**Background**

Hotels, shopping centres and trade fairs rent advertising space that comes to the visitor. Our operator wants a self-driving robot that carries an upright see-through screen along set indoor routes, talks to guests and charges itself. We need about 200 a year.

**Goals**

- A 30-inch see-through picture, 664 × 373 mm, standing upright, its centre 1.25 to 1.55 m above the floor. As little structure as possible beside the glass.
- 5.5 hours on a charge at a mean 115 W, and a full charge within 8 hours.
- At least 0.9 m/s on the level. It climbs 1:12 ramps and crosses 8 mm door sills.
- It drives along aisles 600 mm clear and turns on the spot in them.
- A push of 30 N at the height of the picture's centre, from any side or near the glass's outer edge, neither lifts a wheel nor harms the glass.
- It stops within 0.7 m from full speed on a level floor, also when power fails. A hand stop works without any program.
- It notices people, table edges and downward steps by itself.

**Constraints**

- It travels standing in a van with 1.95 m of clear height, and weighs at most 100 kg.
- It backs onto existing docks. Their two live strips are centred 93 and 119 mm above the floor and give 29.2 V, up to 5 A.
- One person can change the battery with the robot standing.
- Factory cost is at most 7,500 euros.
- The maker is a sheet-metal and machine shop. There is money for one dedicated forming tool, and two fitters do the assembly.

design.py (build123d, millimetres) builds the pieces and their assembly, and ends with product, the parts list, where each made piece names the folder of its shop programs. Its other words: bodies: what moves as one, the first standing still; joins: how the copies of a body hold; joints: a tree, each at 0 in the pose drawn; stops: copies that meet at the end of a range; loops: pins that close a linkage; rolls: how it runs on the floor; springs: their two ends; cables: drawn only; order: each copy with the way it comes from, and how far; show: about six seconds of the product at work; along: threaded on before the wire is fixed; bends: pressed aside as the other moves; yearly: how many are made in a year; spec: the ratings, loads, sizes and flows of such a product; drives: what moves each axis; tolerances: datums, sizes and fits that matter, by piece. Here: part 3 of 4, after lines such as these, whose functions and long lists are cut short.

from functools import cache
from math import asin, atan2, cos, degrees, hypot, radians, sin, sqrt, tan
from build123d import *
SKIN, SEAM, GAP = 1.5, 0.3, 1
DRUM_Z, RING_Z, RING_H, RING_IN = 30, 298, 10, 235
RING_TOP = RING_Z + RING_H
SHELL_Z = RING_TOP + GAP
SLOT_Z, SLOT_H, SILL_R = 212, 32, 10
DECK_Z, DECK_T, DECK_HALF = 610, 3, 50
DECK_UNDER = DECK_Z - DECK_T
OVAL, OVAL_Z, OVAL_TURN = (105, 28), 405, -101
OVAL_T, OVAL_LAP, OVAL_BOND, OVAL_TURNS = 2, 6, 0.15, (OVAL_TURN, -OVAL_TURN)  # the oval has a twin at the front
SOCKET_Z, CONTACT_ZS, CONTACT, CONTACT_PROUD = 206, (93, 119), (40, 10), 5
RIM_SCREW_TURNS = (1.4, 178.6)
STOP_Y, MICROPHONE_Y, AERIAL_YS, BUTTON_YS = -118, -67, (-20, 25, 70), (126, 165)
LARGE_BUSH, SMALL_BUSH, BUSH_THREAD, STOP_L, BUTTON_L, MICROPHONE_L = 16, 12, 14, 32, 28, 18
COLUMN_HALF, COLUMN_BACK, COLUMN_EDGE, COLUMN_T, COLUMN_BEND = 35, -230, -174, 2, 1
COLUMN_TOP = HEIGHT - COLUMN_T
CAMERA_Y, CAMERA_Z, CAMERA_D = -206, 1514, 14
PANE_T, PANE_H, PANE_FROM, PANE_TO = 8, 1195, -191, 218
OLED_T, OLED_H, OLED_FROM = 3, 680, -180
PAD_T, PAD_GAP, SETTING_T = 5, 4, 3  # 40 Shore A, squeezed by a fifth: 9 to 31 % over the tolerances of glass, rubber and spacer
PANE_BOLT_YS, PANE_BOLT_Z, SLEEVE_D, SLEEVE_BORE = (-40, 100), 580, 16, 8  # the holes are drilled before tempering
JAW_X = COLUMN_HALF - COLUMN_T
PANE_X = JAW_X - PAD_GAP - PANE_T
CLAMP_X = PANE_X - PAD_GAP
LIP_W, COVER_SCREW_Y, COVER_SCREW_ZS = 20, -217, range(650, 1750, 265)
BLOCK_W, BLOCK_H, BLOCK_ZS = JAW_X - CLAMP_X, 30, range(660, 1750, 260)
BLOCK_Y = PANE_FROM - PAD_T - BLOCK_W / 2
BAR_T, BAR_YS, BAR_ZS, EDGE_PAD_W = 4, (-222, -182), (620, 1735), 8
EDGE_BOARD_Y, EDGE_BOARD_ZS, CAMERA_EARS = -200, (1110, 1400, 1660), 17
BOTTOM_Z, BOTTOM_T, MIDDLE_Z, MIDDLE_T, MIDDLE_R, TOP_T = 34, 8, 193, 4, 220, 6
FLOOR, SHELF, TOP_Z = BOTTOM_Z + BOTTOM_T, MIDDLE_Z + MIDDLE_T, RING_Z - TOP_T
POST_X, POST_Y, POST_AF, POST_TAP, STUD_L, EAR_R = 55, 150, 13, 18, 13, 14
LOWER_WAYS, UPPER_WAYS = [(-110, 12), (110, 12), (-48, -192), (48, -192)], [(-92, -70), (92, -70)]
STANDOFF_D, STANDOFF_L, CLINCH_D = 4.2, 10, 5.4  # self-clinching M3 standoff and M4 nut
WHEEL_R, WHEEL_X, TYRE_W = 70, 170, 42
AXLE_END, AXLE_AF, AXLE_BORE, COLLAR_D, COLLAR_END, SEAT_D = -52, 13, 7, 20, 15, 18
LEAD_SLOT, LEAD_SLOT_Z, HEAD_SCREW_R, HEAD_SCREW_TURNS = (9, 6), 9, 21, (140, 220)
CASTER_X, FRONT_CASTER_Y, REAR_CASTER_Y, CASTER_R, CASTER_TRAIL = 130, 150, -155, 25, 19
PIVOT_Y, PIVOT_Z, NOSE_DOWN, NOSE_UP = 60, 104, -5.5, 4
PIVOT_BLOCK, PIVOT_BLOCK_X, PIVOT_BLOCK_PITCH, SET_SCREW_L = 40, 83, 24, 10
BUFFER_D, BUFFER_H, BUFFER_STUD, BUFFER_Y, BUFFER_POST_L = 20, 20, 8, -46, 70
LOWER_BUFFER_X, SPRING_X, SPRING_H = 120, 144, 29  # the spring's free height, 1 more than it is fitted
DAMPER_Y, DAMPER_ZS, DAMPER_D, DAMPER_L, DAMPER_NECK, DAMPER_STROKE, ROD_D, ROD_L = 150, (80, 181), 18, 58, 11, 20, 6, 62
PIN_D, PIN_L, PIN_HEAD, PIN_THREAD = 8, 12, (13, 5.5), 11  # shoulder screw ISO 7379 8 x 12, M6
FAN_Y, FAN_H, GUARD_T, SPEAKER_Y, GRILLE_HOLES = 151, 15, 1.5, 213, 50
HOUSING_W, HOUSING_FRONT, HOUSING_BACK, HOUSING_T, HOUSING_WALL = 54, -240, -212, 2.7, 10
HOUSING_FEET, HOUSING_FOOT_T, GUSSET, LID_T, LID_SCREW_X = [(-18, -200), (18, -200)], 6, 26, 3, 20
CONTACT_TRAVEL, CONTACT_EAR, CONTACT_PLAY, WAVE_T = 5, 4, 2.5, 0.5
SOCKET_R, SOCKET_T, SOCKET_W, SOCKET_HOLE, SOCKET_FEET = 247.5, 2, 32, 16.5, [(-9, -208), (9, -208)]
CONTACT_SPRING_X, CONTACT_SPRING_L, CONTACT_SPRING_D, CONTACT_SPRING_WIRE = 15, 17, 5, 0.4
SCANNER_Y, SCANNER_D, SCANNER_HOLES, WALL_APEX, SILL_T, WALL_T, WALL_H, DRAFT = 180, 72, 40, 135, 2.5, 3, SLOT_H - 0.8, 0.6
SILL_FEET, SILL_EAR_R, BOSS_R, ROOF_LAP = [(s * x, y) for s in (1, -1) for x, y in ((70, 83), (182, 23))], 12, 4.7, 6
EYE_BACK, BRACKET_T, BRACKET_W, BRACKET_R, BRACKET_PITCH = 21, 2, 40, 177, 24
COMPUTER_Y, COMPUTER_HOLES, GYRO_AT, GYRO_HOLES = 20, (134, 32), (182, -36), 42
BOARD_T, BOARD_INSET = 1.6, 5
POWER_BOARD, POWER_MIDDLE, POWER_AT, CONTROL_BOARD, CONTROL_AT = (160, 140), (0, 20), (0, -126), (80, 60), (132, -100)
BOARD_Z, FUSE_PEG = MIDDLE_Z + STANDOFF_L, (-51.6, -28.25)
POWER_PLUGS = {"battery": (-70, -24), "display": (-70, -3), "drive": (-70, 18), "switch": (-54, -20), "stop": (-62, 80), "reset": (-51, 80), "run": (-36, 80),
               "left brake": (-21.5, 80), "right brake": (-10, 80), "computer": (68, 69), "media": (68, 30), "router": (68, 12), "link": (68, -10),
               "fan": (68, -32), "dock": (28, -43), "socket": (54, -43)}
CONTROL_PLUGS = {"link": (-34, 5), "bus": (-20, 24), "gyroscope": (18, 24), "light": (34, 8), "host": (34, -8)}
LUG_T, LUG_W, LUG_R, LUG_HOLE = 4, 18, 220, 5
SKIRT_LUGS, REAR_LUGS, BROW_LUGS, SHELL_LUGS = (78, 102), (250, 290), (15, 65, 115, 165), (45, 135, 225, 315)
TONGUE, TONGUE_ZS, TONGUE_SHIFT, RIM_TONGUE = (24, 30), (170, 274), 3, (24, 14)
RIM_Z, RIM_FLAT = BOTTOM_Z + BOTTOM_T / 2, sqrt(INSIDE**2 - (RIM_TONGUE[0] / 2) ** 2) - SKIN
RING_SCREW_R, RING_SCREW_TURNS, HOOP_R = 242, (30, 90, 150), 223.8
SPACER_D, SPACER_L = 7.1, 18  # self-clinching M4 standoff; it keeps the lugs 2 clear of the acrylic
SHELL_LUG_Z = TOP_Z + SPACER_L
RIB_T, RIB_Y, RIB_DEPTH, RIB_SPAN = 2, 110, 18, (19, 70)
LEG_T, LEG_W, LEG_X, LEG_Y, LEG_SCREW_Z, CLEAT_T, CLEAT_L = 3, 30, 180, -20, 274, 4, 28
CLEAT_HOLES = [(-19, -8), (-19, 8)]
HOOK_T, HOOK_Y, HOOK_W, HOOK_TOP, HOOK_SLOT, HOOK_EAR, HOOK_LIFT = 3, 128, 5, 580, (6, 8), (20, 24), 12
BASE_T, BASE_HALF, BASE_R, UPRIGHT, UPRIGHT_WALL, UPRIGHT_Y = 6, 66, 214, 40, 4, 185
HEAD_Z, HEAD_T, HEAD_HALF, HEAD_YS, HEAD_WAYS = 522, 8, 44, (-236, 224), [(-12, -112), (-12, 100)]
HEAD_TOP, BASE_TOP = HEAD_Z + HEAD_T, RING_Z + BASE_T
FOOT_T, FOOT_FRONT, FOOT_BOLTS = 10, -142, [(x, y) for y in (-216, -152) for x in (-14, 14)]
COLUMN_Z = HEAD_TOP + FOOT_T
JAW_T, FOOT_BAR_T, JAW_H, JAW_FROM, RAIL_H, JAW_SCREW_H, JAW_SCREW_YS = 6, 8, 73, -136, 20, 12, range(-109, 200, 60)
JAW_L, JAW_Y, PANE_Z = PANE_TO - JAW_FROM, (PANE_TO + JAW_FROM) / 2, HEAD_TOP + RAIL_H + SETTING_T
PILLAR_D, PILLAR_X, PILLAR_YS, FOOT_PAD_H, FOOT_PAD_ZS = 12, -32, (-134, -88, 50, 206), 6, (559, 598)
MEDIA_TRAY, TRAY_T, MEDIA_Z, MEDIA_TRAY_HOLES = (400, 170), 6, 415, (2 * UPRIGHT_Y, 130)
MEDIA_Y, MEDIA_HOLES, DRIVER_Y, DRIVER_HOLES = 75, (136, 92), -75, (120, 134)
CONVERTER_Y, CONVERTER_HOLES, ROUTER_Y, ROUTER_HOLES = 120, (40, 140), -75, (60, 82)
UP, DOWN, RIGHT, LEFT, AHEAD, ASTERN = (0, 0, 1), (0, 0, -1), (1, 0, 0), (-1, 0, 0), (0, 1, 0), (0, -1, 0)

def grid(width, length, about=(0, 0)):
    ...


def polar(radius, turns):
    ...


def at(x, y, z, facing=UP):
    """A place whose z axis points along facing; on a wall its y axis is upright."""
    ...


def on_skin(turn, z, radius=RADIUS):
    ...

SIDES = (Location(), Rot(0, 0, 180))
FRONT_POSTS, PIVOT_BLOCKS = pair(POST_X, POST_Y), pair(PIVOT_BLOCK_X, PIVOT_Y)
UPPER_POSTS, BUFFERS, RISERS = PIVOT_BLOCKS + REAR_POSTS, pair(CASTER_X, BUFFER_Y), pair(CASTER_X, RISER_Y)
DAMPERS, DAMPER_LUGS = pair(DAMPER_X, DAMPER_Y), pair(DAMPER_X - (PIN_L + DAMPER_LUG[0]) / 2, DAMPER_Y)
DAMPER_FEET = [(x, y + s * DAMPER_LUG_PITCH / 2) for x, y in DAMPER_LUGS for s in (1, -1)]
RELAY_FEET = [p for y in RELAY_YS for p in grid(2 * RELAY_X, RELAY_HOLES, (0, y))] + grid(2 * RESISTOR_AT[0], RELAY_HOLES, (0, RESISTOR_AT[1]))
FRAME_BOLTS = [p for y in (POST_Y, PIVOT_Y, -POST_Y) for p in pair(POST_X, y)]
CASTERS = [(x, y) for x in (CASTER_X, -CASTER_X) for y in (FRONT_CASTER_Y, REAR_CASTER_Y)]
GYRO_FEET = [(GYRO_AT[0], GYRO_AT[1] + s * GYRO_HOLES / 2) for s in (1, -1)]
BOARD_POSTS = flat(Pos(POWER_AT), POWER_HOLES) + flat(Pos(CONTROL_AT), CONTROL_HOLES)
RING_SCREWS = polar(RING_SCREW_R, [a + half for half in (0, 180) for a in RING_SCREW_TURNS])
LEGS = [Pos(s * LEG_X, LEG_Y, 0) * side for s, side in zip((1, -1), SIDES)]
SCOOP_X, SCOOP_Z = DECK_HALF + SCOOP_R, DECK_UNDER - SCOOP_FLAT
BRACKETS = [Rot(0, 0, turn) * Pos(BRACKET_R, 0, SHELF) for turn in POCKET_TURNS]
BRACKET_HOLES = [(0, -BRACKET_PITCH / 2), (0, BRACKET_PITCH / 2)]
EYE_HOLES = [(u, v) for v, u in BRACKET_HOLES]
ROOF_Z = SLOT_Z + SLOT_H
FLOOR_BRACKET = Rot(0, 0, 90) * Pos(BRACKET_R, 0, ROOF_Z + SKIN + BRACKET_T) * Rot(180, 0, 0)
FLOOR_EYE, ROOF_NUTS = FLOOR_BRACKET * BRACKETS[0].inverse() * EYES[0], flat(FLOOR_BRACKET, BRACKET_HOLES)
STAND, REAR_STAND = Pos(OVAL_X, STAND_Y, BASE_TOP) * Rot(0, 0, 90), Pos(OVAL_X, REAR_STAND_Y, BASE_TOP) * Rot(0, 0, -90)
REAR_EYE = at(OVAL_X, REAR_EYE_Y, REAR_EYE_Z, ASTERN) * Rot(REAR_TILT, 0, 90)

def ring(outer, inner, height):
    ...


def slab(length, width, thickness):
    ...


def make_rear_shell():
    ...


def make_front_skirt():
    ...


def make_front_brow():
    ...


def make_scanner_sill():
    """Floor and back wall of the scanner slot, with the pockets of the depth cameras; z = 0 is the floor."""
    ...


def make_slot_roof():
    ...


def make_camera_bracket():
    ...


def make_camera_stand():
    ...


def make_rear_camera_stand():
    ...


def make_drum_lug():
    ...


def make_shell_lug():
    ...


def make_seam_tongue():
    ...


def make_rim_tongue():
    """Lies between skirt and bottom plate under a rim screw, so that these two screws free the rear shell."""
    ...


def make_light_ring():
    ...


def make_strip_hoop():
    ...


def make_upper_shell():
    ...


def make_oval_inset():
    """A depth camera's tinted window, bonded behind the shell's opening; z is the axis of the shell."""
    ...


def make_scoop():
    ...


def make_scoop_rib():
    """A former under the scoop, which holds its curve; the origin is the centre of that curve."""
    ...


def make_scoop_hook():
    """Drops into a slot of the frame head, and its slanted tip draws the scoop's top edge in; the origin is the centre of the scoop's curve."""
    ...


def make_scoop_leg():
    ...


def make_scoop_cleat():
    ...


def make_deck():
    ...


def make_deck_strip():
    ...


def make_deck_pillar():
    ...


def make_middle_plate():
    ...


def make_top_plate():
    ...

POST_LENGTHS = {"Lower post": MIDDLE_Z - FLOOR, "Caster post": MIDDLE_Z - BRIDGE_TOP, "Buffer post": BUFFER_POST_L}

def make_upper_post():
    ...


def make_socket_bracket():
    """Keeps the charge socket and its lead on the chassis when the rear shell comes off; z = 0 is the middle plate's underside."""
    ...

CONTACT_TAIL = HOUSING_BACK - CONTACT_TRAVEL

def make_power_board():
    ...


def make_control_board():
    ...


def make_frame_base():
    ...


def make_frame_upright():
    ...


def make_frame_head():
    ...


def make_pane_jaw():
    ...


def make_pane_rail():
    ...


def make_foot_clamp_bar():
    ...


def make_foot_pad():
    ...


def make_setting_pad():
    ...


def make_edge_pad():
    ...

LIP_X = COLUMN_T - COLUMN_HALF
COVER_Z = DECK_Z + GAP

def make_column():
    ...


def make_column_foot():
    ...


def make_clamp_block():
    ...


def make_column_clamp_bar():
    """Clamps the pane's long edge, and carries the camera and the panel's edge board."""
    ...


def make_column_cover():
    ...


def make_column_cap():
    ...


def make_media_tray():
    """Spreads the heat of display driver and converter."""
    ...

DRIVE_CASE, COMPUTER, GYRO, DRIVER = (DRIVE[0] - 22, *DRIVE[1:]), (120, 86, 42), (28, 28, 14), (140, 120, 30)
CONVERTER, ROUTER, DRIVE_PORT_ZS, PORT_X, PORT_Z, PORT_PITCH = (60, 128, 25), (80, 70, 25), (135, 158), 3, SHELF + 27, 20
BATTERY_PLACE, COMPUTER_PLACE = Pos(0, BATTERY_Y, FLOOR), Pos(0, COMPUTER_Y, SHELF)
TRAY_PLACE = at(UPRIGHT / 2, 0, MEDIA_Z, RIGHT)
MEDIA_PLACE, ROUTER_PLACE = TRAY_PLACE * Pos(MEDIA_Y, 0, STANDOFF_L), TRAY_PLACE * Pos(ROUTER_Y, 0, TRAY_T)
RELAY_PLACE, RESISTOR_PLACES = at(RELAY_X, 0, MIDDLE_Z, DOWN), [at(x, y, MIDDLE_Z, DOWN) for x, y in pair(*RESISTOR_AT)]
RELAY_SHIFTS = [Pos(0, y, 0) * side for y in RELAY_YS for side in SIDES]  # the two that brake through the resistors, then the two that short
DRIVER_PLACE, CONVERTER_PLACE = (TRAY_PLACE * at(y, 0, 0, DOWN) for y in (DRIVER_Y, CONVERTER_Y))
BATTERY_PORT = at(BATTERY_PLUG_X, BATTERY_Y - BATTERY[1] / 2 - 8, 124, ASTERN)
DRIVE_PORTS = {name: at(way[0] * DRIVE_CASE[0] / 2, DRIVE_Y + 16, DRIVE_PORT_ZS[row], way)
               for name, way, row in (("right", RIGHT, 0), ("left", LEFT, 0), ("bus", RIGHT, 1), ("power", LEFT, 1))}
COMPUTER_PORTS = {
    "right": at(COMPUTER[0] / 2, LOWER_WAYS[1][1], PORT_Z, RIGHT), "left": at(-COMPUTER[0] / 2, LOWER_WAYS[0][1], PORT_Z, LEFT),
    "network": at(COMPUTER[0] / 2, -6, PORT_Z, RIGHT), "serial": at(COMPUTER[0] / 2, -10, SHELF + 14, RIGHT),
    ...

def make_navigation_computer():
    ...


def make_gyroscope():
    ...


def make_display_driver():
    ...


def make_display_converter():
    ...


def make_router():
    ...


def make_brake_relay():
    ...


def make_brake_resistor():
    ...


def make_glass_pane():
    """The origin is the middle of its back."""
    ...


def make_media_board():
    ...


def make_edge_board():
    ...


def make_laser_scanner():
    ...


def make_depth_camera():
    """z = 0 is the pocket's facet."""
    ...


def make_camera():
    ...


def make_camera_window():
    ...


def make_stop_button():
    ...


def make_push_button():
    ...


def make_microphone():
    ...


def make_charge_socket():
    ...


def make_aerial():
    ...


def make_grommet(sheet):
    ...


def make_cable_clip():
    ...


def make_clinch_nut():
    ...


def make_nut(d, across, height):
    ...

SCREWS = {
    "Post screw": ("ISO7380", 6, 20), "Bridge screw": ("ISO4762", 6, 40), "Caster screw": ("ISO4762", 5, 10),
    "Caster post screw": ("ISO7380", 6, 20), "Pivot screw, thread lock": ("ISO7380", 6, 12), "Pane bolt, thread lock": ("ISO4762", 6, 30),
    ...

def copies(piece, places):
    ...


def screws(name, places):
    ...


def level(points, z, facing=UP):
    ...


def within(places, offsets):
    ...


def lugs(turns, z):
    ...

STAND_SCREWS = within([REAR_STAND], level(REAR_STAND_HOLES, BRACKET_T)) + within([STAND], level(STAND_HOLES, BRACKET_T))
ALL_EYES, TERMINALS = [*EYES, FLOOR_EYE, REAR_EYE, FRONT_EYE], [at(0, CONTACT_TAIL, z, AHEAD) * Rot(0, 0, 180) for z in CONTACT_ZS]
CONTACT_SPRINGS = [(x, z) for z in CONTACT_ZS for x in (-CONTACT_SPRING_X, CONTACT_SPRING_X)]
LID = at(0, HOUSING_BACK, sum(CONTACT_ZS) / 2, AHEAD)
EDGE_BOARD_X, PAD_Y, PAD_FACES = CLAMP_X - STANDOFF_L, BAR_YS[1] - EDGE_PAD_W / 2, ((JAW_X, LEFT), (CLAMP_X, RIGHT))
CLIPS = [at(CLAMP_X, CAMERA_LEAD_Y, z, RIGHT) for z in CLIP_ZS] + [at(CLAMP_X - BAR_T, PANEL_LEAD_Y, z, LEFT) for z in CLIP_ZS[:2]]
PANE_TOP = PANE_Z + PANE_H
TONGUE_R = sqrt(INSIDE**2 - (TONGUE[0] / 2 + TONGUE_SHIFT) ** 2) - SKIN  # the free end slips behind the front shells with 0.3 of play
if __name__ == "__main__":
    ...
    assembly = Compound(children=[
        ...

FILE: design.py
        *screws("Lid screw", [LID * Pos(x, 0, LID_T) for x in (-LID_SCREW_X, LID_SCREW_X)]),  # Lid screw
        Pos(0, 0, MIDDLE_Z) * make_middle_plate(),  # Middle plate-1
        *copies(make_grommet(MIDDLE_T), level(LOWER_WAYS, SHELF, DOWN)),  # Lower grommet
        *screws("Shelf screw", level(FRONT_POSTS + BUFFERS + DAMPER_FEET, SHELF)),  # Shelf screw
        *copies(make_upper_post(), level(UPPER_POSTS, SHELF)),  # Upper post
        *copies(make_brake_relay(), within(RELAY_SHIFTS, [RELAY_PLACE])),  # Brake relay
        *copies(make_brake_resistor(), RESISTOR_PLACES),  # Brake resistor
        *screws("Relay screw", level(RELAY_FEET, MIDDLE_Z - 3, DOWN)),  # Relay screw
        Pos(0, SCANNER_Y, SHELF) * make_laser_scanner(),  # Laser scanner-1
        *screws("Scanner screw", level(grid(SCANNER_HOLES, SCANNER_HOLES, (0, SCANNER_Y)), MIDDLE_Z, DOWN)),  # Scanner screw
        *copies(make_camera_bracket(), [*BRACKETS, FLOOR_BRACKET]),  # Camera bracket
        STAND * make_camera_stand(),  # Camera stand-1
        REAR_STAND * make_rear_camera_stand(),  # Rear camera stand-1
        *screws("Bracket screw", within(BRACKETS, level(BRACKET_HOLES, BRACKET_T)) + level(ROOF_NUTS, ROOF_Z + SKIN + BRACKET_T) + STAND_SCREWS),  # Bracket screw
        *copies(make_clinch_nut(), level(ROOF_NUTS, ROOF_Z, DOWN)),  # Roof nut
        *copies(make_depth_camera(), ALL_EYES),  # Depth camera
        *screws("Eye screw", within(ALL_EYES, level(EYE_HOLES, -EYE_BACK - BRACKET_T, DOWN))),  # Eye screw
        Pos(0, 0, SLOT_Z) * make_scanner_sill(),  # Scanner sill-1
        *copies(ring(9, 4.3, WAVE_T), level(SILL_FEET, SLOT_Z)),  # Sill spring washer
        *screws("Sill screw", level(SILL_FEET, SLOT_Z + WAVE_T)),  # Sill screw
        COMPUTER_PLACE * make_navigation_computer(),  # Navigation computer-1
        Pos(*GYRO_AT, SHELF) * make_gyroscope(),  # Gyroscope-1
        *screws("Unit screw", level(grid(*COMPUTER_HOLES, (0, COMPUTER_Y)) + GYRO_FEET, SHELF + 3)),  # Unit screw
        *copies(ring(STANDOFF_D, 3, STANDOFF_L), level(BOARD_POSTS, MIDDLE_Z)),  # Board standoff
        Pos(*POWER_AT, BOARD_Z) * make_power_board(),  # Power board-1
        Pos(*CONTROL_AT, BOARD_Z) * make_control_board(),  # Control board-1
        *screws("Board screw", level(BOARD_POSTS, BOARD_Z + BOARD_T)),  # Board screw
        Pos(0, 0, TOP_Z) * make_top_plate(),  # Top plate-1
        *copies(make_grommet(TOP_T), level(UPPER_WAYS, RING_Z, DOWN)),  # Upper grommet
        *screws("Top screw", level(UPPER_POSTS, RING_Z)),  # Top screw
        *copies(make_scoop_cleat(), within(LEGS, [Pos(0, 0, TOP_Z)])),  # Scoop cleat
        *screws("Cleat screw", within(LEGS, level(CLEAT_HOLES, RING_Z))),  # Cleat screw
        Pos(0, 0, DRUM_Z) * make_front_skirt(),  # Front skirt-1
        Pos(0, 0, DRUM_Z) * make_rear_shell(),  # Rear shell-1
        Pos(0, 0, ROOF_Z) * make_front_brow(),  # Front brow-1
        Pos(0, 0, ROOF_Z) * make_slot_roof(),  # Slot roof-1
        *copies(make_drum_lug(), lugs(SKIRT_LUGS + REAR_LUGS, FLOOR) + lugs(BROW_LUGS, TOP_Z - LUG_T)),  # Drum lug
        *copies(make_seam_tongue(), [Pos(0, -TONGUE_SHIFT, 0) * on_skin(a, z, TONGUE_R) for a in (0, 180) for z in TONGUE_ZS]),  # Seam tongue
        *copies(make_rim_tongue(), [at(RIM_FLAT, 0, RIM_Z, RIGHT), at(-RIM_FLAT, 0, RIM_Z, LEFT) * Rot(0, 0, 180)]),  # Rim tongue
        *screws("Lug screw", level(polar(LUG_R, SKIRT_LUGS), BOTTOM_Z, DOWN)),  # Lug screw
        *screws("Rim screw", [on_skin(a, RIM_Z) for a in RIM_SCREW_TURNS]),  # Rim screw
        *screws("Brow screw", level(polar(LUG_R, BROW_LUGS), RING_Z)),  # Brow screw
        Pos(0, 0, MIDDLE_Z) * make_socket_bracket(),  # Socket bracket-1
        *screws("Socket screw", level(SOCKET_FEET, MIDDLE_Z - SOCKET_T, DOWN)),  # Socket screw
        on_skin(-90, SOCKET_Z, SOCKET_R) * make_charge_socket(),  # Charge socket-1
        at(0, SOCKET_T - SOCKET_R, SOCKET_Z, AHEAD) * make_nut(LARGE_BUSH, 19, 3),  # Socket nut-1
        *copies(make_light_ring(), within(SIDES, [Pos(0, 0, RING_Z)])),  # Light ring
        *screws("Ring screw", level(RING_SCREWS, RING_TOP)),  # Ring screw
        Pos(0, 0, RING_Z) * make_strip_hoop(),  # Strip hoop-1
        Pos(0, 0, RING_Z + 1) * ring(2 * (HOOP_R + SKIN + 1.5), 2 * (HOOP_R + SKIN + 0.05), RING_H - 2),  # LED strip-1
        *copies(ring(SPACER_D, 4, SPACER_L), lugs(SHELL_LUGS, TOP_Z)),  # Shell spacer
        Pos(0, 0, SHELL_Z) * make_upper_shell(),  # Upper shell-1
        *copies(make_shell_lug(), lugs(SHELL_LUGS, SHELL_LUG_Z)),  # Shell lug

        *screws("Shell screw", lugs(SHELL_LUGS, SHELL_LUG_Z + LUG_T)),  # Shell screw
        *copies(make_oval_inset(), [Rot(0, 0, turn) * Pos(0, 0, OVAL_Z) for turn in OVAL_TURNS]),  # Oval inset
        *copies(make_scoop(), within(SIDES, [Pos(0, 0, SHELL_Z)])),  # Scoop
        *copies(make_scoop_rib(), within(SIDES, [at(SCOOP_X, y + RIB_T / 2, SCOOP_Z, ASTERN) for y in (-RIB_Y, RIB_Y)])),  # Scoop rib
        *copies(make_scoop_hook(), within(SIDES, [at(SCOOP_X, y + HOOK_T / 2, SCOOP_Z, ASTERN) for y in (-HOOK_Y, HOOK_Y)])),  # Scoop hook
        *copies(make_scoop_leg(), within(LEGS, [Pos(0, 0, LEG_SCREW_Z)])),  # Scoop leg
        *screws("Leg screw", within(LEGS, [at(LEG_T, 0, LEG_SCREW_Z, RIGHT)])),  # Leg screw
        Pos(0, 0, RING_Z) * make_frame_base(),  # Frame base-1
        *copies(make_frame_upright(), level([(0, -UPRIGHT_Y), (0, UPRIGHT_Y)], BASE_TOP)),  # Frame upright
        Pos(0, 0, HEAD_Z) * make_frame_head(),  # Frame head-1
        at(JAW_X, JAW_Y, HEAD_TOP, RIGHT) * make_pane_jaw(),  # Pane jaw-1
        *copies(make_grommet(HEAD_T), level(HEAD_WAYS, HEAD_TOP, DOWN)),  # Head grommet
        *screws("Frame screw", level(FRAME_BOLTS, BASE_TOP)),  # Frame screw
        TRAY_PLACE * make_media_tray(),  # Media tray-1
        *screws("Tray screw", within([TRAY_PLACE], level(grid(*MEDIA_TRAY_HOLES), TRAY_T))),  # Tray screw
        *copies(ring(STANDOFF_D, 3, STANDOFF_L), within([MEDIA_PLACE], level(grid(*MEDIA_HOLES), -STANDOFF_L))),  # Media standoff
        MEDIA_PLACE * make_media_board(),  # Media board-1
        *screws("Media screw", within([MEDIA_PLACE], level(grid(*MEDIA_HOLES), BOARD_T))),  # Media screw
        ROUTER_PLACE * make_router(),  # Router-1
        *screws("Router screw", within([ROUTER_PLACE], level(grid(*ROUTER_HOLES), 3))),  # Router screw
        DRIVER_PLACE * make_display_driver(),  # Display driver-1
        CONVERTER_PLACE * make_display_converter(),  # Display converter-1
        *screws("Driver screw", within([DRIVER_PLACE], level(grid(*DRIVER_HOLES), 3)) + within([CONVERTER_PLACE], level(grid(*CONVERTER_HOLES), 3))),  # Driver screw
        Pos(0, 0, HEAD_TOP) * make_column_foot(),  # Column foot-1
        Pos(0, 0, COLUMN_Z) * make_column(),  # Column-1
        *copies(make_clinch_nut(), [at(LIP_X + COLUMN_T, COVER_SCREW_Y, z, RIGHT) for z in COVER_SCREW_ZS]),  # Cover nut
        *screws("Column bolt", level(FOOT_BOLTS, HEAD_Z, DOWN)),  # Column bolt
        *copies(make_clamp_block(), [at(CLAMP_X, BLOCK_Y, z, RIGHT) for z in BLOCK_ZS]),  # Clamp block
        at(JAW_X, CAMERA_Y, CAMERA_Z, RIGHT) * make_camera_window(),  # Camera window-1
        at(CLAMP_X, JAW_Y, HEAD_TOP, RIGHT) * make_pane_rail(),  # Pane rail-1
        at(CLAMP_X - FOOT_BAR_T, JAW_Y, HEAD_TOP, RIGHT) * make_foot_clamp_bar(),  # Foot clamp bar-1
        *screws("Jaw screw", [at(CLAMP_X - FOOT_BAR_T, y, HEAD_TOP + JAW_SCREW_H, LEFT) for y in JAW_SCREW_YS]),  # Jaw screw
        Pos(PANE_X + PANE_T / 2, JAW_Y, HEAD_TOP + RAIL_H) * make_setting_pad(),  # Setting pad-1
        *copies(make_foot_pad(), [at(x, JAW_Y, z, way) for x, way in PAD_FACES for z in FOOT_PAD_ZS]),  # Foot pad
        *copies(make_edge_pad(), [at(x, PAD_Y, z, way) for x, way in PAD_FACES for z in BLOCK_ZS] + [at(PANE_X + PANE_T / 2, PANE_FROM - PAD_T, z, AHEAD) for z in BLOCK_ZS]),  # Edge pad
        at(PANE_X, (PANE_FROM + PANE_TO) / 2, PANE_Z + PANE_H / 2, RIGHT) * make_glass_pane(),  # Glass pane-1
        *copies(ring(SLEEVE_D, SLEEVE_BORE, PANE_T), [at(PANE_X, y, PANE_BOLT_Z, RIGHT) for y in PANE_BOLT_YS]),  # Pane sleeve
        *screws("Pane bolt, thread lock", [at(CLAMP_X - FOOT_BAR_T, y, PANE_BOLT_Z, LEFT) for y in PANE_BOLT_YS]),  # Pane bolt, thread lock
        at(PANE_X, (OLED_FROM + PANE_TO) / 2, PANE_TOP - OLED_H / 2, LEFT) * slab(PANE_TO - OLED_FROM, OLED_H, OLED_T),  # OLED panel-1
        at(CLAMP_X - BAR_T, 0, BAR_ZS[0], RIGHT) * make_column_clamp_bar(),  # Column clamp bar-1
        *screws("Clamp screw", [at(CLAMP_X - BAR_T, BLOCK_Y, z, LEFT) for z in BLOCK_ZS]),  # Clamp screw
        *copies(make_cable_clip(), CLIPS),  # Cable clip
        at(CLAMP_X, CAMERA_Y, CAMERA_Z, RIGHT) * make_camera(),  # Camera-1
        *screws("Camera screw", [at(CLAMP_X - BAR_T, CAMERA_Y, CAMERA_Z + s * CAMERA_EARS, LEFT) for s in (1, -1)]),  # Camera screw
        *copies(ring(STANDOFF_D, 3, STANDOFF_L), [at(CLAMP_X, EDGE_BOARD_Y, z, LEFT) for z in EDGE_BOARD_ZS]),  # Edge standoff
        at(EDGE_BOARD_X, EDGE_BOARD_Y, EDGE_BOARD_ZS[1], LEFT) * make_edge_board(),  # Panel edge board-1
        *screws("Edge board screw", [at(EDGE_BOARD_X - BOARD_T, EDGE_BOARD_Y, z, LEFT) for z in EDGE_BOARD_ZS]),  # Edge board screw
        Pos(0, 0, COVER_Z) * make_column_cover(),  # Column cover-1
        Pos(0, 0, COLUMN_TOP) * make_column_cap(),  # Column cap-1
        *screws("Cover screw", [at(-COLUMN_HALF, COVER_SCREW_Y, z, LEFT) for z in COVER_SCREW_ZS]),  # Cover screw
        Pos(0, 0, DECK_UNDER) * make_deck(),  # Deck-1
        Pos(0, 0, DECK_UNDER) * make_deck_strip(),  # Deck strip-1
        *copies(make_deck_pillar(), [Pos(PILLAR_X, y, HEAD_TOP) for y in PILLAR_YS]),  # Deck pillar
        *screws("Deck screw", [at(PILLAR_X, y, HEAD_Z, DOWN) for y in PILLAR_YS]),  # Deck screw
        Pos(0, STOP_Y, DECK_Z) * make_stop_button(),  # Emergency stop button-1
        Pos(0, BUTTON_YS[0], DECK_Z) * make_push_button(),  # Reset button-1
        Pos(0, BUTTON_YS[1], DECK_Z) * make_push_button(),  # Power switch-1
        *copies(make_nut(LARGE_BUSH, 19, 3), [at(0, y, DECK_UNDER, DOWN) for y in (STOP_Y, *BUTTON_YS)]),  # Large panel nut
        Pos(0, MICROPHONE_Y, DECK_Z) * make_microphone(),  # Microphone-1
        *copies(make_aerial(), [Pos(0, y, DECK_Z) for y in AERIAL_YS]),  # Aerial
        *copies(make_nut(SMALL_BUSH, 15, 3), [at(0, y, DECK_UNDER, DOWN) for y in (MICROPHONE_Y, *AERIAL_YS)]),  # Small panel nut
    ])


# ---------------------------------------------------------------- The product

def n(piece, *numbers):
    return [f"{piece}-{k}" for k in numbers]


def run(piece, last, first=1):
    return n(piece, *range(first, last + 1))


def joined(these, that, how):
    return [[this, that, how] for this in these]


def paired(these, those, how):
    return [[this, that, how] for this, that in zip(these, those)]


def put(names, way=UP, travel=60):
    return {"put": [names] if isinstance(names, str) else names, "from": list(way), "travel": travel}


def led_in(name, *moves):
    return {"put": [name], "path": [list(move) for move in moves]}


def aside(name, first, *steps):
    return {"group": name, "steps": [{"put": [first] if isinstance(first, str) else first}, *steps]}


def thread(male, d, pitch, start, end):
    return {"male": male, "d": d, "pitch": pitch, "from": list(start), "to": list(end)}


def tapped(d, pitch, points, start, end):
    return [thread(False, d, pitch, (x, y, start), (x, y, end)) for x, y in points]


def bush_thread(d):
    return [thread(True, d, 1, (0, 0, 0), (0, 0, -BUSH_THREAD))]


def bought(name, finish, grams, **more):
    return {"bought": name, "finish": finish, "grams": grams, **more}


def inward(place):
    return [round(-v, 4) for v in Plane(place).z_dir]


def outward(place):
    return [round(v, 4) for v in Plane(place).z_dir]


WHITE, ORANGE, BLACK = "#e4e7e8 paint", "#d2691e paint", "black paint"
S235, DC01, FREE_CUTTING = "mild steel S235", "steel DC01", "free-cutting steel 11SMnPb30"
ALUMINIUM, SHEET_ALUMINIUM, EPDM = "aluminium 6061-T6", "aluminium 5052-H32", "rubber EPDM"
MADE = {
    (S235, BLACK): ["Bottom plate", "Middle plate", "Top plate", "Caster bridge", "Frame base", "Frame upright", "Frame head", "Pane jaw"],
    (S235, "zinc steel"): ["Axle cap", "Scoop cleat", "Drive bracket", "Battery stop", "Damper lug"],
    (S235, WHITE): ["Drum lug", "Shell lug"],
    (S235, ORANGE): ["Column foot", "Clamp block", "Deck", "Deck strip", "Deck pillar"],
    (DC01, WHITE): ["Front skirt", "Front brow", "Slot roof", "Rear shell", "Seam tongue", "Rim tongue", "Upper shell"],
    (DC01, ORANGE): ["Scoop", "Scoop rib", "Scoop hook", "Scoop leg", "Column", "Column cover", "Column cap"],
    (DC01, "zinc steel"): ["Battery strap", "Camera bracket", "Camera stand", "Rear camera stand", "Socket bracket"],
    (FREE_CUTTING, "zinc steel"): ["Lower post", "Caster post", "Buffer post", "Upper post"],
    ("stainless steel 303", "stainless steel"): ["Pivot shaft"],
    ("steel C45", "blackened steel"): ["Axle"],
    ("stainless steel 304", "stainless steel"): ["Contact spring"],
    (ALUMINIUM, "aluminium"): ["Wheel carrier", "Pivot block", "Bridge riser", "Wheel hub", "Hub cover", "Pane rail", "Foot clamp bar", "Column clamp bar", "Media tray"],
    (SHEET_ALUMINIUM, "aluminium"): ["Strip hoop"],
    ("brass C360", "nickel"): ["Charge contact"],
    ("ABS", "#e4e7e8 plastic"): ["Scanner sill"],
    ("acrylic", "#b9cdbf plastic"): ["Oval inset"],
    ("PA12", "black plastic"): ["Contact housing"],
    ("acetal (POM)", "black plastic"): ["Contact lid"],
    ("acrylic", "#f6fff9 plastic"): ["Light ring"],
    (EPDM, "black rubber"): ["Foot pad", "Setting pad", "Edge pad"],
    ("foam", "black foam"): ["Battery pad", "Strap pad"],
    ("FR4", "green"): ["Power board", "Control board"],
}
CASTER = "swivel plate caster 50 mm, polyurethane wheel, 50 kg"
MOTOR = "frameless outer-rotor BLDC hub motor 104 x 22, 24 V 150 W, 5 N m, with Hall sensors"
ENCODER = "magnetic ring encoder, 4096 counts"
DAMPER = f"hydraulic damper {DAMPER_D} mm with two eyes, stroke {DAMPER_STROKE}, 15 N s/mm closing, 30 opening, relief at 600 N"
PIECES = {name: {"folder": name.lower().replace(" ", "_"), "material": material, "finish": finish} for (material, finish), names in MADE.items() for name in names}
PIECES |= {name: {"bought": f"{kind} {'' if kind == 'TAPPING' else 'M'}{d}x{length}"} for name, (kind, d, length) in SCREWS.items()}
PIECES |= {
    "Rim screw": {**PIECES["Rim screw"], "finish": "blackened steel"},
    "Caster plate": bought(CASTER, "zinc steel", 90),
    "Caster fork": bought(CASTER, "blackened steel", 90),
    "Caster wheel": bought(CASTER, "black rubber", 45),
    "Guide bush": bought("polymer flanged plain bush 16 x 18 x 17", "dark grey plastic", 1.6, material="PA6"),
    "Set screw": {"bought": f"ISO4026 M6x{SET_SCREW_L}"},
    "End washer": bought("large washer 6.4 x 24 x 2", "zinc steel", 6.6),
    "Rocker buffer": bought("rubber buffer 20 x 20 with M6 stud", "black rubber", 12, material="rubber", threads=[thread(True, 6, 1, (0, 0, 0), (0, 0, -BUFFER_STUD))]),
    "Rocker spring": bought(f"microcellular polyurethane spring {BUFFER_D} x {SPRING_H} with M6 stud, 12 N/mm", "#d9c27a plastic", 8, material="rubber",
                            threads=[thread(True, 6, 1, (0, 0, 0), (0, 0, -BUFFER_STUD))]),
    "Damper tube": bought(DAMPER, "blackened steel", 75),
    "Damper rod": bought(DAMPER, "chrome", 25),
    "Damper pin, thread lock": bought("shoulder screw ISO 7379 8 x 12, M6", "blackened steel", 12, threads=[thread(True, 6, 1, (0, 0, 0), (0, 0, -PIN_THREAD))]),
    "Brake resistor": bought("three-phase braking resistor 3 x 0.22 ohm in an aluminium case, 300 J a stop", "aluminium", 30),
    "Brake relay": bought("flange relay, coil 24 V 0.9 W, two changeover contacts 15 A", "black plastic", 42),
    "Ring terminal": bought("right-angle crimp ring terminal M4, 1.5 mm2", "nickel", 1),
    "Pane sleeve": bought("rubber bush 8 x 16 x 8", "black rubber", 1.5, material="rubber"),
    "Router": bought("4G and Wi-Fi router 12 V 4 W with three aerial sockets and two Ethernet ports", "black paint", 190),
    **{name: {"bought": "DIN137 M4"} for name in ("Sill spring washer", "Terminal spring washer")},
    **{name: {"bought": "CLINCH M4"} for name in ("Cover nut", "Roof nut")},
    "Cable clip": bought("self-adhesive cable clip 5 mm", "white plastic", 0.4, material="PA6"),
    "Lead grommet": bought("oval rubber grommet 9 x 6", "black rubber", 0.2, material="rubber"),
    "Fan guard": bought("wire finger guard 60 mm", "nickel", 9),
    "Stator key": bought("parallel key DIN 6885 A 6 x 6 x 14", "steel", 3.6),
    "Motor stator": bought(MOTOR, "copper", 820, threads=tapped(3, 0.5, polar(HEAD_SCREW_R, HEAD_SCREW_TURNS), COLLAR_END, COLLAR_END + 7)),
    "Motor rotor": bought(MOTOR, "steel", 320),
    "Encoder head": bought(ENCODER, "green plastic", 4),
    "Encoder ring": bought(ENCODER, "black plastic", 8),
    "Bearing inner ring": {"bought": "BEARING 6002"},
    "Bearing outer ring": {"bought": "BEARING 6002"},
    "Wave washer": bought("bearing preload wave washer 15.3 x 20, 50 N", "steel", 0.3, flexible=True),
    "Tyre": bought("solid polyurethane tyre 140 x 42", "black rubber", 220, material="rubber"),
    "Battery": bought("LiFePO4 battery 25.6 V 30 Ah, 8S5P, with protection board and thermistor", "#2458a6 plastic", 6600),
    "Servo drive": bought("two-channel hub motor servo drive 24 V, 15 A rated, 30 A peak, CAN, with quick-stop and enable inputs and a ready contact", "black paint", 430),
    "Fan": bought("fan 60 x 15, 12 V 1.2 W", "black plastic", 40),
    "Speaker": bought("loudspeaker 8 ohm 10 W", "black plastic", 180),
    "Laser scanner": bought("2D laser scanner (lidar) 25 m, 905 nm, 5 V 2.5 W, USB", "black plastic", 190, threads=tapped(3, 0.5, grid(SCANNER_HOLES, SCANNER_HOLES), 0, 6)),
    "Depth camera": bought("3D depth camera 79 x 63 degrees, 5 V 2 W, USB", "black plastic", 45, threads=tapped(3, 0.5, EYE_HOLES, -EYE_BACK, 6 - EYE_BACK)),
    "Navigation computer": bought("fanless navigation computer 12 V 24 W with USB, Ethernet and RS-232", "dark grey paint", 520),
    "Gyroscope": bought("single-axis gyroscope module 5 V 0.1 W, serial", "black plastic", 20),
    "Media board": bought("quad-core media computer board 12 V 12 W with HDMI, USB, Ethernet and amplifier", "green plastic", 140),
    "Display driver": bought("OLED display driver box 24 V 60 W with HDMI, USB touch and USB-C", "dark grey paint", 600),
    "Display converter": bought("DC-DC converter 9-36 V to 24 V 2.5 A, 60 W", "aluminium", 300),
    "Panel edge board": bought("OLED source board with flexible leads", "green plastic", 70),
    "Glass pane": bought("tempered glass 1195 x 409 x 8, polished edges, two holes", "clear", 9780, material="glass"),
    "OLED panel": bought("30-inch transparent OLED display 1366 x 768 with capacitive touch film", "clear", 2000, material="glass"),
    "Camera": bought("USB camera module 5 V 1 W", "black plastic", 12, threads=tapped(3, 0.5, [(0, -CAMERA_EARS), (0, CAMERA_EARS)], 0, 5)),
    "Camera window": bought("dark lens window 14 mm with adhesive ring", "black plastic", 0.5, material="acrylic"),
    "LED strip": bought("white LED strip 12 V 6 W, 8 mm, self-adhesive", "white plastic", 24, flexible=True),
    "Emergency stop button": bought("emergency stop button 16 mm, latching, normally closed, 24 V 3 A", "#a8141c plastic", 20, threads=bush_thread(LARGE_BUSH)),
    "Reset button": bought("push button 16 mm, momentary, 24 V 2 A", "stainless steel", 15, threads=bush_thread(LARGE_BUSH)),
    "Power switch": bought("push switch 16 mm, latching, 24 V 2 A", "stainless steel", 15, threads=bush_thread(LARGE_BUSH)),
    "Microphone": bought("panel microphone 12 mm", "stainless steel", 8, threads=bush_thread(SMALL_BUSH)),
    "Aerial": bought("stub aerial for Wi-Fi and 4G, M12 stud", "black plastic", 22, threads=bush_thread(SMALL_BUSH)),
    "Charge socket": bought("two-pole charge socket 16 mm, 30 V 7 A", "black plastic", 14, threads=bush_thread(LARGE_BUSH)),
    "Shell spacer": {"bought": f"STANDOFF M4x{SPACER_L}"},
    **{name: bought(f"panel nut M{d} x 1", "nickel", d / 8, threads=tapped(d, 1, [(0, 0)], 0, 3))
       for name, d in (("Socket nut", LARGE_BUSH), ("Large panel nut", LARGE_BUSH), ("Small panel nut", SMALL_BUSH))},
    **{name: bought(f"rubber grommet 32 mm for {sheet} mm plate", "black rubber", 3, material="rubber")
       for name, sheet in (("Lower grommet", MIDDLE_T), ("Upper grommet", TOP_T), ("Head grommet", HEAD_T))},
    **{name: {"bought": f"STANDOFF M3x{STANDOFF_L}"} for name in ("Board standoff", "Media standoff", "Edge standoff")},
}
for post in ("Caster post", "Pivot block"):
    height = POST_LENGTHS.get(post, MIDDLE_Z - FLOOR)
    PIECES[post]["threads"] = tapped(6, 1, [(0, 0)], height, height - POST_TAP)
PIECES["Upper post"]["threads"] = [thread(True, 6, 1, (0, 0, -2), (0, 0, -STUD_L))]

SIDE_NAMES, CONTACT_NAMES = ("right", "left"), ("lower contact", "upper contact")
CORNERS = ("front right", "rear right", "front left", "rear left")
BODIES, JOINTS, LOOPS, STOPS, SPRINGS, JOINS, ORDER = {"chassis": ["Bottom plate-1"]}, [], [], [], [], [], []


def caster_steps(k):
    return put([f"Caster {part}-{k}" for part in ("plate", "fork", "wheel")], DOWN), put(run("Caster screw", 4 * k, 4 * k - 3), DOWN, 80)


for k, (side, out) in enumerate(zip(SIDE_NAMES, (RIGHT, LEFT)), 1):
    inner, outer, back = 2 * k - 1, 2 * k, [-v for v in out]
    front, rear, bushes = 2 * k - 1, 2 * k, n("Guide bush", 2 * k - 1, 2 * k)
    cap_screws, hub_screws = run("Cap screw, thread lock", 4 * k, 4 * k - 3), run("Hub screw, thread lock", 6 * k, 6 * k - 5)
    BODIES[f"{side} carrier"] = [*(f"{p}-{k}" for p in ("Wheel carrier", "Axle cap", "Axle", "Lead grommet", "Stator key", "Motor stator", "Encoder head", "Wave washer")),
                                 *cap_screws, *bushes, *n("Encoder screw, thread lock", inner, outer), *n("Bearing inner ring", inner, outer),
                                 f"Caster plate-{front}", *run("Caster screw", 4 * front, 4 * front - 3), f"Damper pin, thread lock-{k}"]
    BODIES[f"{side} damper tube"], BODIES[f"{side} damper rod"] = n("Damper tube", k), n("Damper rod", k)
    lower_eye, upper_eye = ([*DAMPERS[k - 1], z] for z in DAMPER_ZS)
    BODIES[f"{side} wheel"] = [*(f"{p}-{k}" for p in ("Wheel hub", "Hub cover", "Motor rotor", "Encoder ring", "Tyre")), *hub_screws, *n("Bearing outer ring", inner, outer)]
    JOINTS += [
        {"name": f"{side} suspension", "type": "hinge", "on": "chassis", "moves": f"{side} carrier", "at": [out[0] * CASTER_X, PIVOT_Y, PIVOT_Z], "axis": RIGHT,
         "range": [NOSE_DOWN, NOSE_UP], "holds_by": "load"},
        {"name": f"{side} wheel", "type": "hinge", "on": f"{side} carrier", "moves": f"{side} wheel", "at": [out[0] * (WHEEL_X + TYRE_W / 2), 0, WHEEL_R], "axis": LEFT},
        {"name": f"{side} damper eye", "type": "hinge", "on": "chassis", "moves": f"{side} damper tube", "at": upper_eye, "axis": RIGHT},
        {"name": f"{side} damper", "type": "slide", "on": f"{side} damper tube", "moves": f"{side} damper rod", "at": lower_eye, "axis": UP},
    ]
    LOOPS.append({"between": [f"{side} damper rod", f"{side} carrier"], "at": lower_eye, "axis": RIGHT})
    STOPS += [{"joint": f"{side} suspension", "at": end, "between": [f"Wheel carrier-{k}", f"Rocker buffer-{i}"]} for end, i in ((NOSE_UP, k), (NOSE_DOWN, k + 2))]
    JOINS += joined(bushes, f"Wheel carrier-{k}", "press") + joined([f"Motor rotor-{k}", f"Tyre-{k}"], f"Wheel hub-{k}", "glue")
    JOINS += [[f"Motor stator-{k}", f"Axle-{k}", "press"], [f"Bearing outer ring-{inner}", f"Hub cover-{k}", "press"], [f"Bearing outer ring-{outer}", f"Wheel hub-{k}", "press"],
              [f"Encoder ring-{k}", f"Hub cover-{k}", "glue"], [f"Lead grommet-{k}", f"Axle-{k}", "glue"]]
    # Each bearing is pressed by its outer ring and slips onto the axle. A press holds hub and axle in line against the pull of the magnets
    ORDER += [
        aside(f"{side} hub", f"Wheel hub-{k}", put(f"Tyre-{k}", out), put([f"Bearing inner ring-{outer}", f"Bearing outer ring-{outer}"], back), put(f"Motor rotor-{k}", back)),
        aside(f"{side} cover", f"Hub cover-{k}", put([f"Bearing inner ring-{inner}", f"Bearing outer ring-{inner}"], out), put(f"Encoder ring-{k}", out)),
        aside(f"{side} motor", f"Axle-{k}", put([f"Stator key-{k}", f"Lead grommet-{k}"], DOWN), put(f"Motor stator-{k}", out), put(f"Encoder head-{k}", back, 90),
              put(n("Encoder screw, thread lock", inner, outer), back, 90), put(f"Wave washer-{k}", back, 80),
              put(f"@{side} hub", out), put(f"@{side} cover", back, 80), put(hub_screws, back)),
        aside(f"{side} rocker", f"Wheel carrier-{k}", put(bushes[0], RIGHT), put(bushes[1], LEFT), *caster_steps(front),
              put([f"Damper tube-{k}", f"Damper rod-{k}"], back), put(f"Damper pin, thread lock-{k}", back)),
        aside(f"{side} bridge", f"Caster bridge-{k}", put(f"Caster post-{k}"), put(f"Caster post screw-{k}", DOWN), *caster_steps(rear)),
    ]

for k, (corner, (x, y), on) in enumerate(zip(CORNERS, CASTERS, ("right carrier", "chassis", "left carrier", "chassis")), 1):
    BODIES[f"{corner} fork"], BODIES[f"{corner} caster wheel"] = n("Caster fork", k), n("Caster wheel", k)
    JOINTS += [
        {"name": f"{corner} swivel", "type": "hinge", "on": on, "moves": f"{corner} fork", "at": [x, y, 58], "axis": UP},
        {"name": f"{corner} caster", "type": "hinge", "on": f"{corner} fork", "moves": f"{corner} caster wheel", "at": [x, y - CASTER_TRAIL, CASTER_R], "axis": LEFT},
    ]

for k, (name, z) in enumerate(zip(CONTACT_NAMES, CONTACT_ZS), 1):
    BODIES[name] = [f"Charge contact-{k}", f"Ring terminal-{k}", f"Terminal spring washer-{k}", f"Terminal screw-{k}"]
    JOINTS.append({"name": name, "type": "slide", "on": "chassis", "moves": name, "at": [0, CONTACT_TAIL, z], "axis": AHEAD, "range": [0, CONTACT_TRAVEL]})
    STOPS += [{"joint": name, "at": 0, "between": [f"Charge contact-{k}", "Contact housing-1"]},
              {"joint": name, "at": CONTACT_TRAVEL, "between": [f"Charge contact-{k}", "Contact lid-1"]}]
    SPRINGS += [{"copy": f"Contact spring-{i}", "from": ["chassis", [x, HOUSING_BACK, z]], "to": [name, [x, HOUSING_BACK - CONTACT_SPRING_L, z]]}
                for i, (x, height) in enumerate(CONTACT_SPRINGS, 1) if height == z]

# Lugs, tongues, ribs, hooks and legs are TIG stitch welded before coating; frame and column are MIG fillet welded in a jig, the pane jaw on its outer side only.
# Standoffs, cover nuts and roof nuts are clinched, and the guide bushes are sold oversize: all are drawn at the size of their holes
JOINS += [
    *joined(run("Drum lug", 2), "Front skirt-1", "weld"), *joined(run("Drum lug", 4, 3) + run("Seam tongue", 4) + run("Rim tongue", 2), "Rear shell-1", "weld"),
    *joined(run("Drum lug", 8, 5) + ["Slot roof-1"], "Front brow-1", "weld"), *joined(run("Shell lug", 4), "Upper shell-1", "weld"),
    *(join for k in (1, 2) for join in joined([*n("Scoop rib", 2 * k - 1, 2 * k), *n("Scoop hook", 2 * k - 1, 2 * k), f"Scoop leg-{k}"], f"Scoop-{k}", "weld")),
    *joined(run("Frame upright", 2), "Frame base-1", "weld"), *joined(run("Frame upright", 2) + ["Pane jaw-1"], "Frame head-1", "weld"),
    *joined(run("Clamp block", 5) + ["Column foot-1"], "Column-1", "weld"), ["Column cap-1", "Column cover-1", "weld"],
    *joined(run("Deck pillar", 4), "Deck-1", "weld"), ["Deck strip-1", "Scoop-1", "weld"],
    *joined(run("Board standoff", 10), "Middle plate-1", "press"), *joined(run("Media standoff", 4), "Media tray-1", "press"),
    *joined(run("Edge standoff", 3), "Column clamp bar-1", "press"), *joined(run("Cover nut", 5), "Column-1", "press"),
    *joined(run("Shell spacer", 4), "Top plate-1", "press"), *joined(run("Roof nut", 2), "Slot roof-1", "press"),
    *paired(run("Edge pad", 15, 11), run("Clamp block", 5), "glue"), *joined(run("Pane sleeve", 2), "Glass pane-1", "glue"),
    *joined(run("Foot pad", 2), "Pane jaw-1", "glue"), *joined(run("Foot pad", 4, 3), "Foot clamp bar-1", "glue"), ["Setting pad-1", "Pane rail-1", "glue"],
    *joined(run("Edge pad", 5), "Column-1", "glue"), *joined(run("Edge pad", 10, 6) + run("Cable clip", 5), "Column clamp bar-1", "glue"),
    *joined(run("Strap pad", 3), "Battery strap-1", "glue"), ["Battery pad-1", "Battery stop-1", "glue"],
    ["LED strip-1", "Strip hoop-1", "glue"], *joined(run("Oval inset", 2), "Upper shell-1", "glue"),
    ["Camera window-1", "Column-1", "glue"], ["OLED panel-1", "Glass pane-1", "glue"],
]

ORDER += [
    aside("running gear", "Pivot shaft-1", put("Pivot block-1", RIGHT, 120), put("Pivot block-2", LEFT, 120), put(run("Set screw", 2), AHEAD),
          *(step for k, (side, out) in enumerate(zip(SIDE_NAMES, (RIGHT, LEFT)), 1) for step in (
              put(f"@{side} rocker", out, 80), put(f"End washer-{k}", out), put(f"Pivot screw, thread lock-{k}", out), put(f"@{side} motor", DOWN, 140),
              put(f"Axle cap-{k}", DOWN, 80), put(run("Cap screw, thread lock", 4 * k, 4 * k - 3), DOWN, 80)))),
    aside("servo drive", "Drive bracket-1", put("Servo drive-1", AHEAD), put(run("Drive screw", 4), AHEAD)),
    aside("contacts", "Contact housing-1", put(run("Charge contact", 2), AHEAD), put(run("Ring terminal", 2), AHEAD), put(run("Terminal spring washer", 2), AHEAD),
          put(run("Terminal screw", 2), AHEAD), put(run("Contact spring", 4), AHEAD), put("Contact lid-1", AHEAD), put(run("Lid screw", 2), AHEAD)),
    aside("strap", "Battery strap-1", put(run("Strap pad", 3), AHEAD)),
    aside("battery stop", "Battery stop-1", put("Battery pad-1", AHEAD), put("@contacts"), put(run("Housing screw", 2), UP, 100)),
    aside("socket", "Socket bracket-1", put("Charge socket-1", ASTERN), put("Socket nut-1", AHEAD)),
    aside("shelf", "Middle plate-1", put(run("Board standoff", 10), DOWN), put(run("Lower grommet", 4)), put("Laser scanner-1"), put(run("Scanner screw", 4), DOWN),
          put(run("Buffer post", 2) + run("Damper lug", 2) + run("Brake relay", 4) + run("Brake resistor", 2), DOWN), put(run("Shelf screw", 8, 3)),
          put(run("Rocker buffer", 4, 3) + run("Relay screw", 12), DOWN),
          put("@socket", ASTERN), put(run("Socket screw", 2), DOWN)),
    *(aside(f"{name} eye", bracket, put(f"Depth camera-{k}", outward(eye)), put(n("Eye screw", 2 * k - 1, 2 * k), inward(eye)))
      for k, (name, bracket, eye) in enumerate(zip((*SIDE_NAMES, "floor", "rear", "front"), [*run("Camera bracket", 3), "Rear camera stand-1", "Camera stand-1"], ALL_EYES), 1)),
    aside("roof", "Slot roof-1", put(run("Roof nut", 2), DOWN)),
    aside("brow", "Front brow-1", put(run("Drum lug", 8, 5), ASTERN, 260), put("@roof", DOWN), put("@floor eye", UP, 70), put(run("Bracket screw", 6, 5))),
    aside("lid", "Top plate-1", put(run("Shell spacer", 4), DOWN), put(run("Upper grommet", 2)), put(run("Scoop cleat", 2), DOWN), put(run("Cleat screw", 4)),
          put("@brow", DOWN), put(run("Brow screw", 4))),
    aside("hoop", "Strip hoop-1", {"put": ["LED strip-1"], "in_place": "wound"}),
    aside("channel", "Column-1", *(led_in(nut, (10, 0, 0), (0, 60, 0)) for nut in run("Cover nut", 5))),
    aside("column", "Column foot-1", put("@channel"), put(run("Clamp block", 5), AHEAD), led_in("Camera window-1", (-20, 0, 0), (0, 60, 0)),
          put(run("Edge pad", 5), LEFT, 100), put(run("Edge pad", 15, 11), AHEAD)),
    aside("media", "Media tray-1", put(run("Media standoff", 4), LEFT), put(["Media board-1", "Router-1"], RIGHT), put(run("Media screw", 4) + run("Router screw", 4), RIGHT),
          put(["Display driver-1", "Display converter-1"], LEFT), put(run("Driver screw", 8), LEFT)),
    aside("frame", "Frame base-1", put(run("Frame upright", 2)), put("Frame head-1"), put("Pane jaw-1"), put(run("Head grommet", 2), UP, 100),
          put("@column"), put(run("Column bolt", 4), DOWN, 40), put("@media", RIGHT, 120), put(run("Tray screw", 4), RIGHT), put(run("Foot pad", 2), LEFT, 100),
          put("@rear eye", LEFT), put("@front eye", LEFT), put(run("Bracket screw", 10, 7))),
    aside("rail", "Pane rail-1", put("Setting pad-1")),
    aside("foot clamp", "Foot clamp bar-1", put(run("Foot pad", 4, 3), RIGHT)),
    aside("shell", "Upper shell-1", put(run("Shell lug", 4), DOWN), *(put(f"Oval inset-{k}", inward(on_skin(turn, 0))) for k, turn in enumerate(OVAL_TURNS, 1))),
    aside("deck", "Deck-1", put(run("Deck pillar", 4), DOWN),
          put(["Emergency stop button-1", "Reset button-1", "Power switch-1", "Microphone-1", *run("Aerial", 3)]),
          put(run("Large panel nut", 3) + run("Small panel nut", 4), DOWN)),
    aside("screen", "Glass pane-1", put(["OLED panel-1", *run("Pane sleeve", 2)], LEFT)),
    aside("edge clamp", "Column clamp bar-1", put(run("Edge standoff", 3), RIGHT), put(run("Edge pad", 10, 6) + run("Cable clip", 3), RIGHT),
          put(run("Cable clip", 5, 4), LEFT), put("Camera-1", RIGHT), put(run("Camera screw", 2), LEFT)),
    aside("column cover", "Column cover-1", put("Column cap-1")),
    *(aside(f"{side} scoop", f"Scoop-{k}", put([*n("Scoop rib", 2 * k - 1, 2 * k), f"Scoop leg-{k}"], DOWN, 250), put([*n("Scoop hook", 2 * k - 1, 2 * k), *strip], back))
      for k, (side, back, strip) in enumerate(zip(SIDE_NAMES, (LEFT, RIGHT), (["Deck strip-1"], [])), 1)),
    aside("skirt", "Front skirt-1", put(run("Drum lug", 2), ASTERN, 260)),
    aside("rear shell", "Rear shell-1", put(run("Drum lug", 4, 3) + run("Seam tongue", 4) + run("Rim tongue", 2), AHEAD, 260)),
    {"put": ["Bottom plate-1"]},
    put("@strap"), put(run("Strap screw", 4), UP, 170), put(run("Bridge riser", 2) + run("Rocker buffer", 2) + run("Rocker spring", 2)),
    *(put(f"@{side} bridge", UP, 100) for side in SIDE_NAMES), put(run("Bridge screw", 8)),
    put(["Fan-1", "Speaker-1"]), put("Fan guard-1"), put(run("Fan screw", 4) + run("Speaker screw", 4)),
    put(run("Lower post", 2)), put("@running gear", UP, 200), put(run("Post screw", 6), DOWN),
    put("@servo drive", UP, 170), put(run("Drive bracket screw", 2), DOWN, 30),
    put("@shelf", UP, 110), put(run("Shelf screw", 2) + run("Upper post", 4)), put("Damper pin, thread lock-3", RIGHT), put("Damper pin, thread lock-4", LEFT),
    *(put(f"@{side} eye") for side in SIDE_NAMES), put(run("Bracket screw", 4)), put("Scanner sill-1", UP, 140), put(run("Sill spring washer", 4)),
    put(run("Sill screw", 4), UP, 100),
    put(["Navigation computer-1", "Gyroscope-1", "Power board-1", "Control board-1"], UP, 110), put(run("Unit screw", 6) + run("Board screw", 10), UP, 110),
    put("@lid", UP, 80), put(run("Top screw", 4)),
    put(run("Light ring", 2)), put(run("Ring screw", 6)), put("@hoop"),
    put("@frame"), put(run("Frame screw", 6)),
    put("@rail", LEFT, 100), put("@shell", UP, 1500), put(run("Shell screw", 4)),
    led_in("@screen", (-2, 0, 0), (0, 0, 5), (-300, 0, 0)),  # set down on its pad in the open, then pushed against the jaw's pads
    put("@foot clamp", LEFT, 100), put(run("Jaw screw", 6), LEFT),
    put(run("Pane bolt, thread lock", 2), LEFT),  # to 0.3 N m: they keep the pane from sliding, and the clamp bar from springing
    led_in("@edge clamp", (-14, 0, 0), (0, 14, 0), (-100, 0, 0)), put(run("Clamp screw", 5), LEFT, 80),
    led_in("Panel edge board-1", (-8, 0, 0), (0, 8, 0), (-80, 0, 0)), put(run("Edge board screw", 3), LEFT, 80),
    put("@deck", LEFT, 300), put(run("Deck screw", 4), DOWN, 30),
    put("@column cover", LEFT, 100), put(run("Cover screw", 5), LEFT),
    *(led_in(f"@{side} scoop", (0, 0, HOOK_LIFT), (16 * s, 0, 0), (0, 0, 130), (250 * s, 0, 0)) for side, s in zip(SIDE_NAMES, (1, -1))),
    put("Leg screw-1", RIGHT, 90), put("Leg screw-2", LEFT, 90),
    put("@skirt", AHEAD, 280), put(run("Lug screw", 2), DOWN, 30),
    put("Battery-1", ASTERN, 300), led_in("@battery stop", (0, 0, 5), (0, -120, 0)), put(run("Battery stop screw", 2)),
    put("@rear shell", ASTERN, 280), *(put(f"Rim screw-{k}", outward(on_skin(a, 0))) for k, a in enumerate(RIM_SCREW_TURNS, 1)),
]


def cable(d, start, *moves, finish="black rubber", rides=()):
    """Straight runs with bends of four diameters, or what the runs leave room for; rides names the bodies of its first points.

    A move is a height to rise or fall to, an (x, y) to go to on the level, or a point.
    """
    points = [Vector(start)]
    for move in moves:
        x, y, z = points[-1]
        points.append(Vector(x, y, move) if isinstance(move, (int, float)) else Vector([*move, z][:3]))
    ways = [(b - a).normalized() for a, b in zip(points, points[1:])]
    setbacks = [0, *(4 * d * tan(radians(u.get_angle(v)) / 2) for u, v in zip(ways, ways[1:])), 0]
    room = [min(1, ((b - a).length - 1) / (s + t or 1)) for a, b, s, t in zip(points, points[1:], setbacks, setbacks[1:])]
    stations = [(points[0], ways[0])]
    for k, (u, v) in enumerate(zip(ways, ways[1:]), 1):
        setback = setbacks[k] * min(room[k - 1:k + 1])
        stations += [(points[k] - u * setback, u), (points[k] + v * setback, v)]
    stations.append((points[-1], ways[-1]))
    bodies = [*rides, *["chassis"] * len(stations)]
    return {"d": d, "finish": finish, "through": [[body, [round(c, 2) for c in p], [round(c, 3) for c in way]] for body, (p, way) in zip(bodies, stations)]}


def spot(place, x=0, y=0, z=0):
    return tuple((place * Pos(x, y, z)).position)

def power_plug(name, height=11):
    return spot(Pos(*POWER_AT, BOARD_Z + BOARD_T), *POWER_PLUGS[name], height)


def control_plug(name):
    return spot(Pos(*CONTROL_AT, BOARD_Z + BOARD_T), *CONTROL_PLUGS[name], 7)


def media_port(number, edge):
    return spot(MEDIA_PLACE, (number - 3.5) * PORT_PITCH, edge * (MEDIA_HOLES[1] / 2 + BOARD_INSET), 5)


def onto(end):
    """Level until it is over or under the end, then plumb."""
    return end[:2], end


def into(port, run):
    return spot(port, z=run), spot(port)


def lane(way, dx=0, dy=0):
    """A cable's own place in a grommet."""
    return way[0] + dx, way[1] + dy


LEFT_WAY, RIGHT_WAY, BATTERY_WAY, REAR_WAY = LOWER_WAYS
(LEFT_RISER, RIGHT_RISER), (REAR_HEAD_WAY, FRONT_HEAD_WAY) = UPPER_WAYS, HEAD_WAYS
OVER_TRAY, UNDER_TRAY, OVER_HEAD, TOP_EDGE, LOW_EDGE = HEAD_Z - 14, BASE_TOP + 5, HEAD_TOP + 28, 1, -1
RED, GREY, BLUE = "#b3261e plastic", "grey plastic", "#2458a6 plastic"

CABLES = [
    # Battery, servo drive with its CAN bus and its lead for quick stop, enable and ready, charge socket, fan
    cable(7, *into(BATTERY_PORT, BATTERY_PORT.position.Y - BATTERY_WAY[1])[::-1], 252, *onto(power_plug("battery", 16)), finish=RED),
    cable(7, power_plug("drive", 16), 250, lane(LEFT_WAY, -5), DRIVE_PORT_ZS[1], *into(DRIVE_PORTS["power"], 51), finish=RED),
    cable(4, control_plug("bus"), 240, lane(RIGHT_WAY, 0, -2), DRIVE_PORT_ZS[1], *into(DRIVE_PORTS["bus"], 46), finish=GREY),
    cable(2.5, power_plug("run", 7), 256, lane(RIGHT_WAY, 1, 8), DRIVE_PORT_ZS[1] + 3, *into(DRIVE_PORTS["bus"] * Pos(0, 3), 46), finish="yellow plastic"),
    cable(5, (0, 20 - SOCKET_R, SOCKET_Z), (0, -205), 256, *onto(power_plug("socket")), finish=RED),
    cable(2.5, (30, FAN_Y - 16, FLOOR + 8), (42, FAN_Y - 16), 151, lane(RIGHT_WAY, 9, 123), lane(RIGHT_WAY, 9, -4), 246, *onto(power_plug("fan", 7))),
    # Control board, navigation computer, gyroscope, scanner, light ring
    cable(4, power_plug("link", 7), 230, *onto(control_plug("link")), finish=GREY),
    cable(4, power_plug("computer"), 246, (46, -72), (42, -52, PORT_Z + 4), spot(COMPUTER_PORTS["power"]), finish=RED),
    cable(3, control_plug("host"), 236, *into(COMPUTER_PORTS["serial"], 52), finish=GREY),
    cable(3, (*GYRO_AT, SHELF + GYRO[2]), 232, *onto(control_plug("gyroscope")), finish=GREY),
    cable(4, *into(COMPUTER_PORTS["scanner"], SCANNER_Y - SCANNER_D / 2 - COMPUTER_Y - COMPUTER[1] / 2)),
    cable(2.5, control_plug("light"), 262, lane(RIGHT_RISER, 6, -6), 322, *polar(HOOP_R + SKIN + 1.5, [-25]), SHELL_Z - 1, finish=RED),
    # Floor camera, rear camera and front camera
    cable(4, *into(FLOOR_EYE * at(28, 0, -EYE_BACK, DOWN), 26)[::-1], spot(COMPUTER_PORTS["floor"], z=37)[:2], *into(COMPUTER_PORTS["floor"], 37)),
    cable(4, *into(REAR_EYE * at(28, 0, -EYE_BACK, DOWN), 48)[::-1], 340, lane(LEFT_RISER, -8, 2), 262, (-80, -62), (-42, -58, PORT_Z + 4), spot(COMPUTER_PORTS["rear"])),
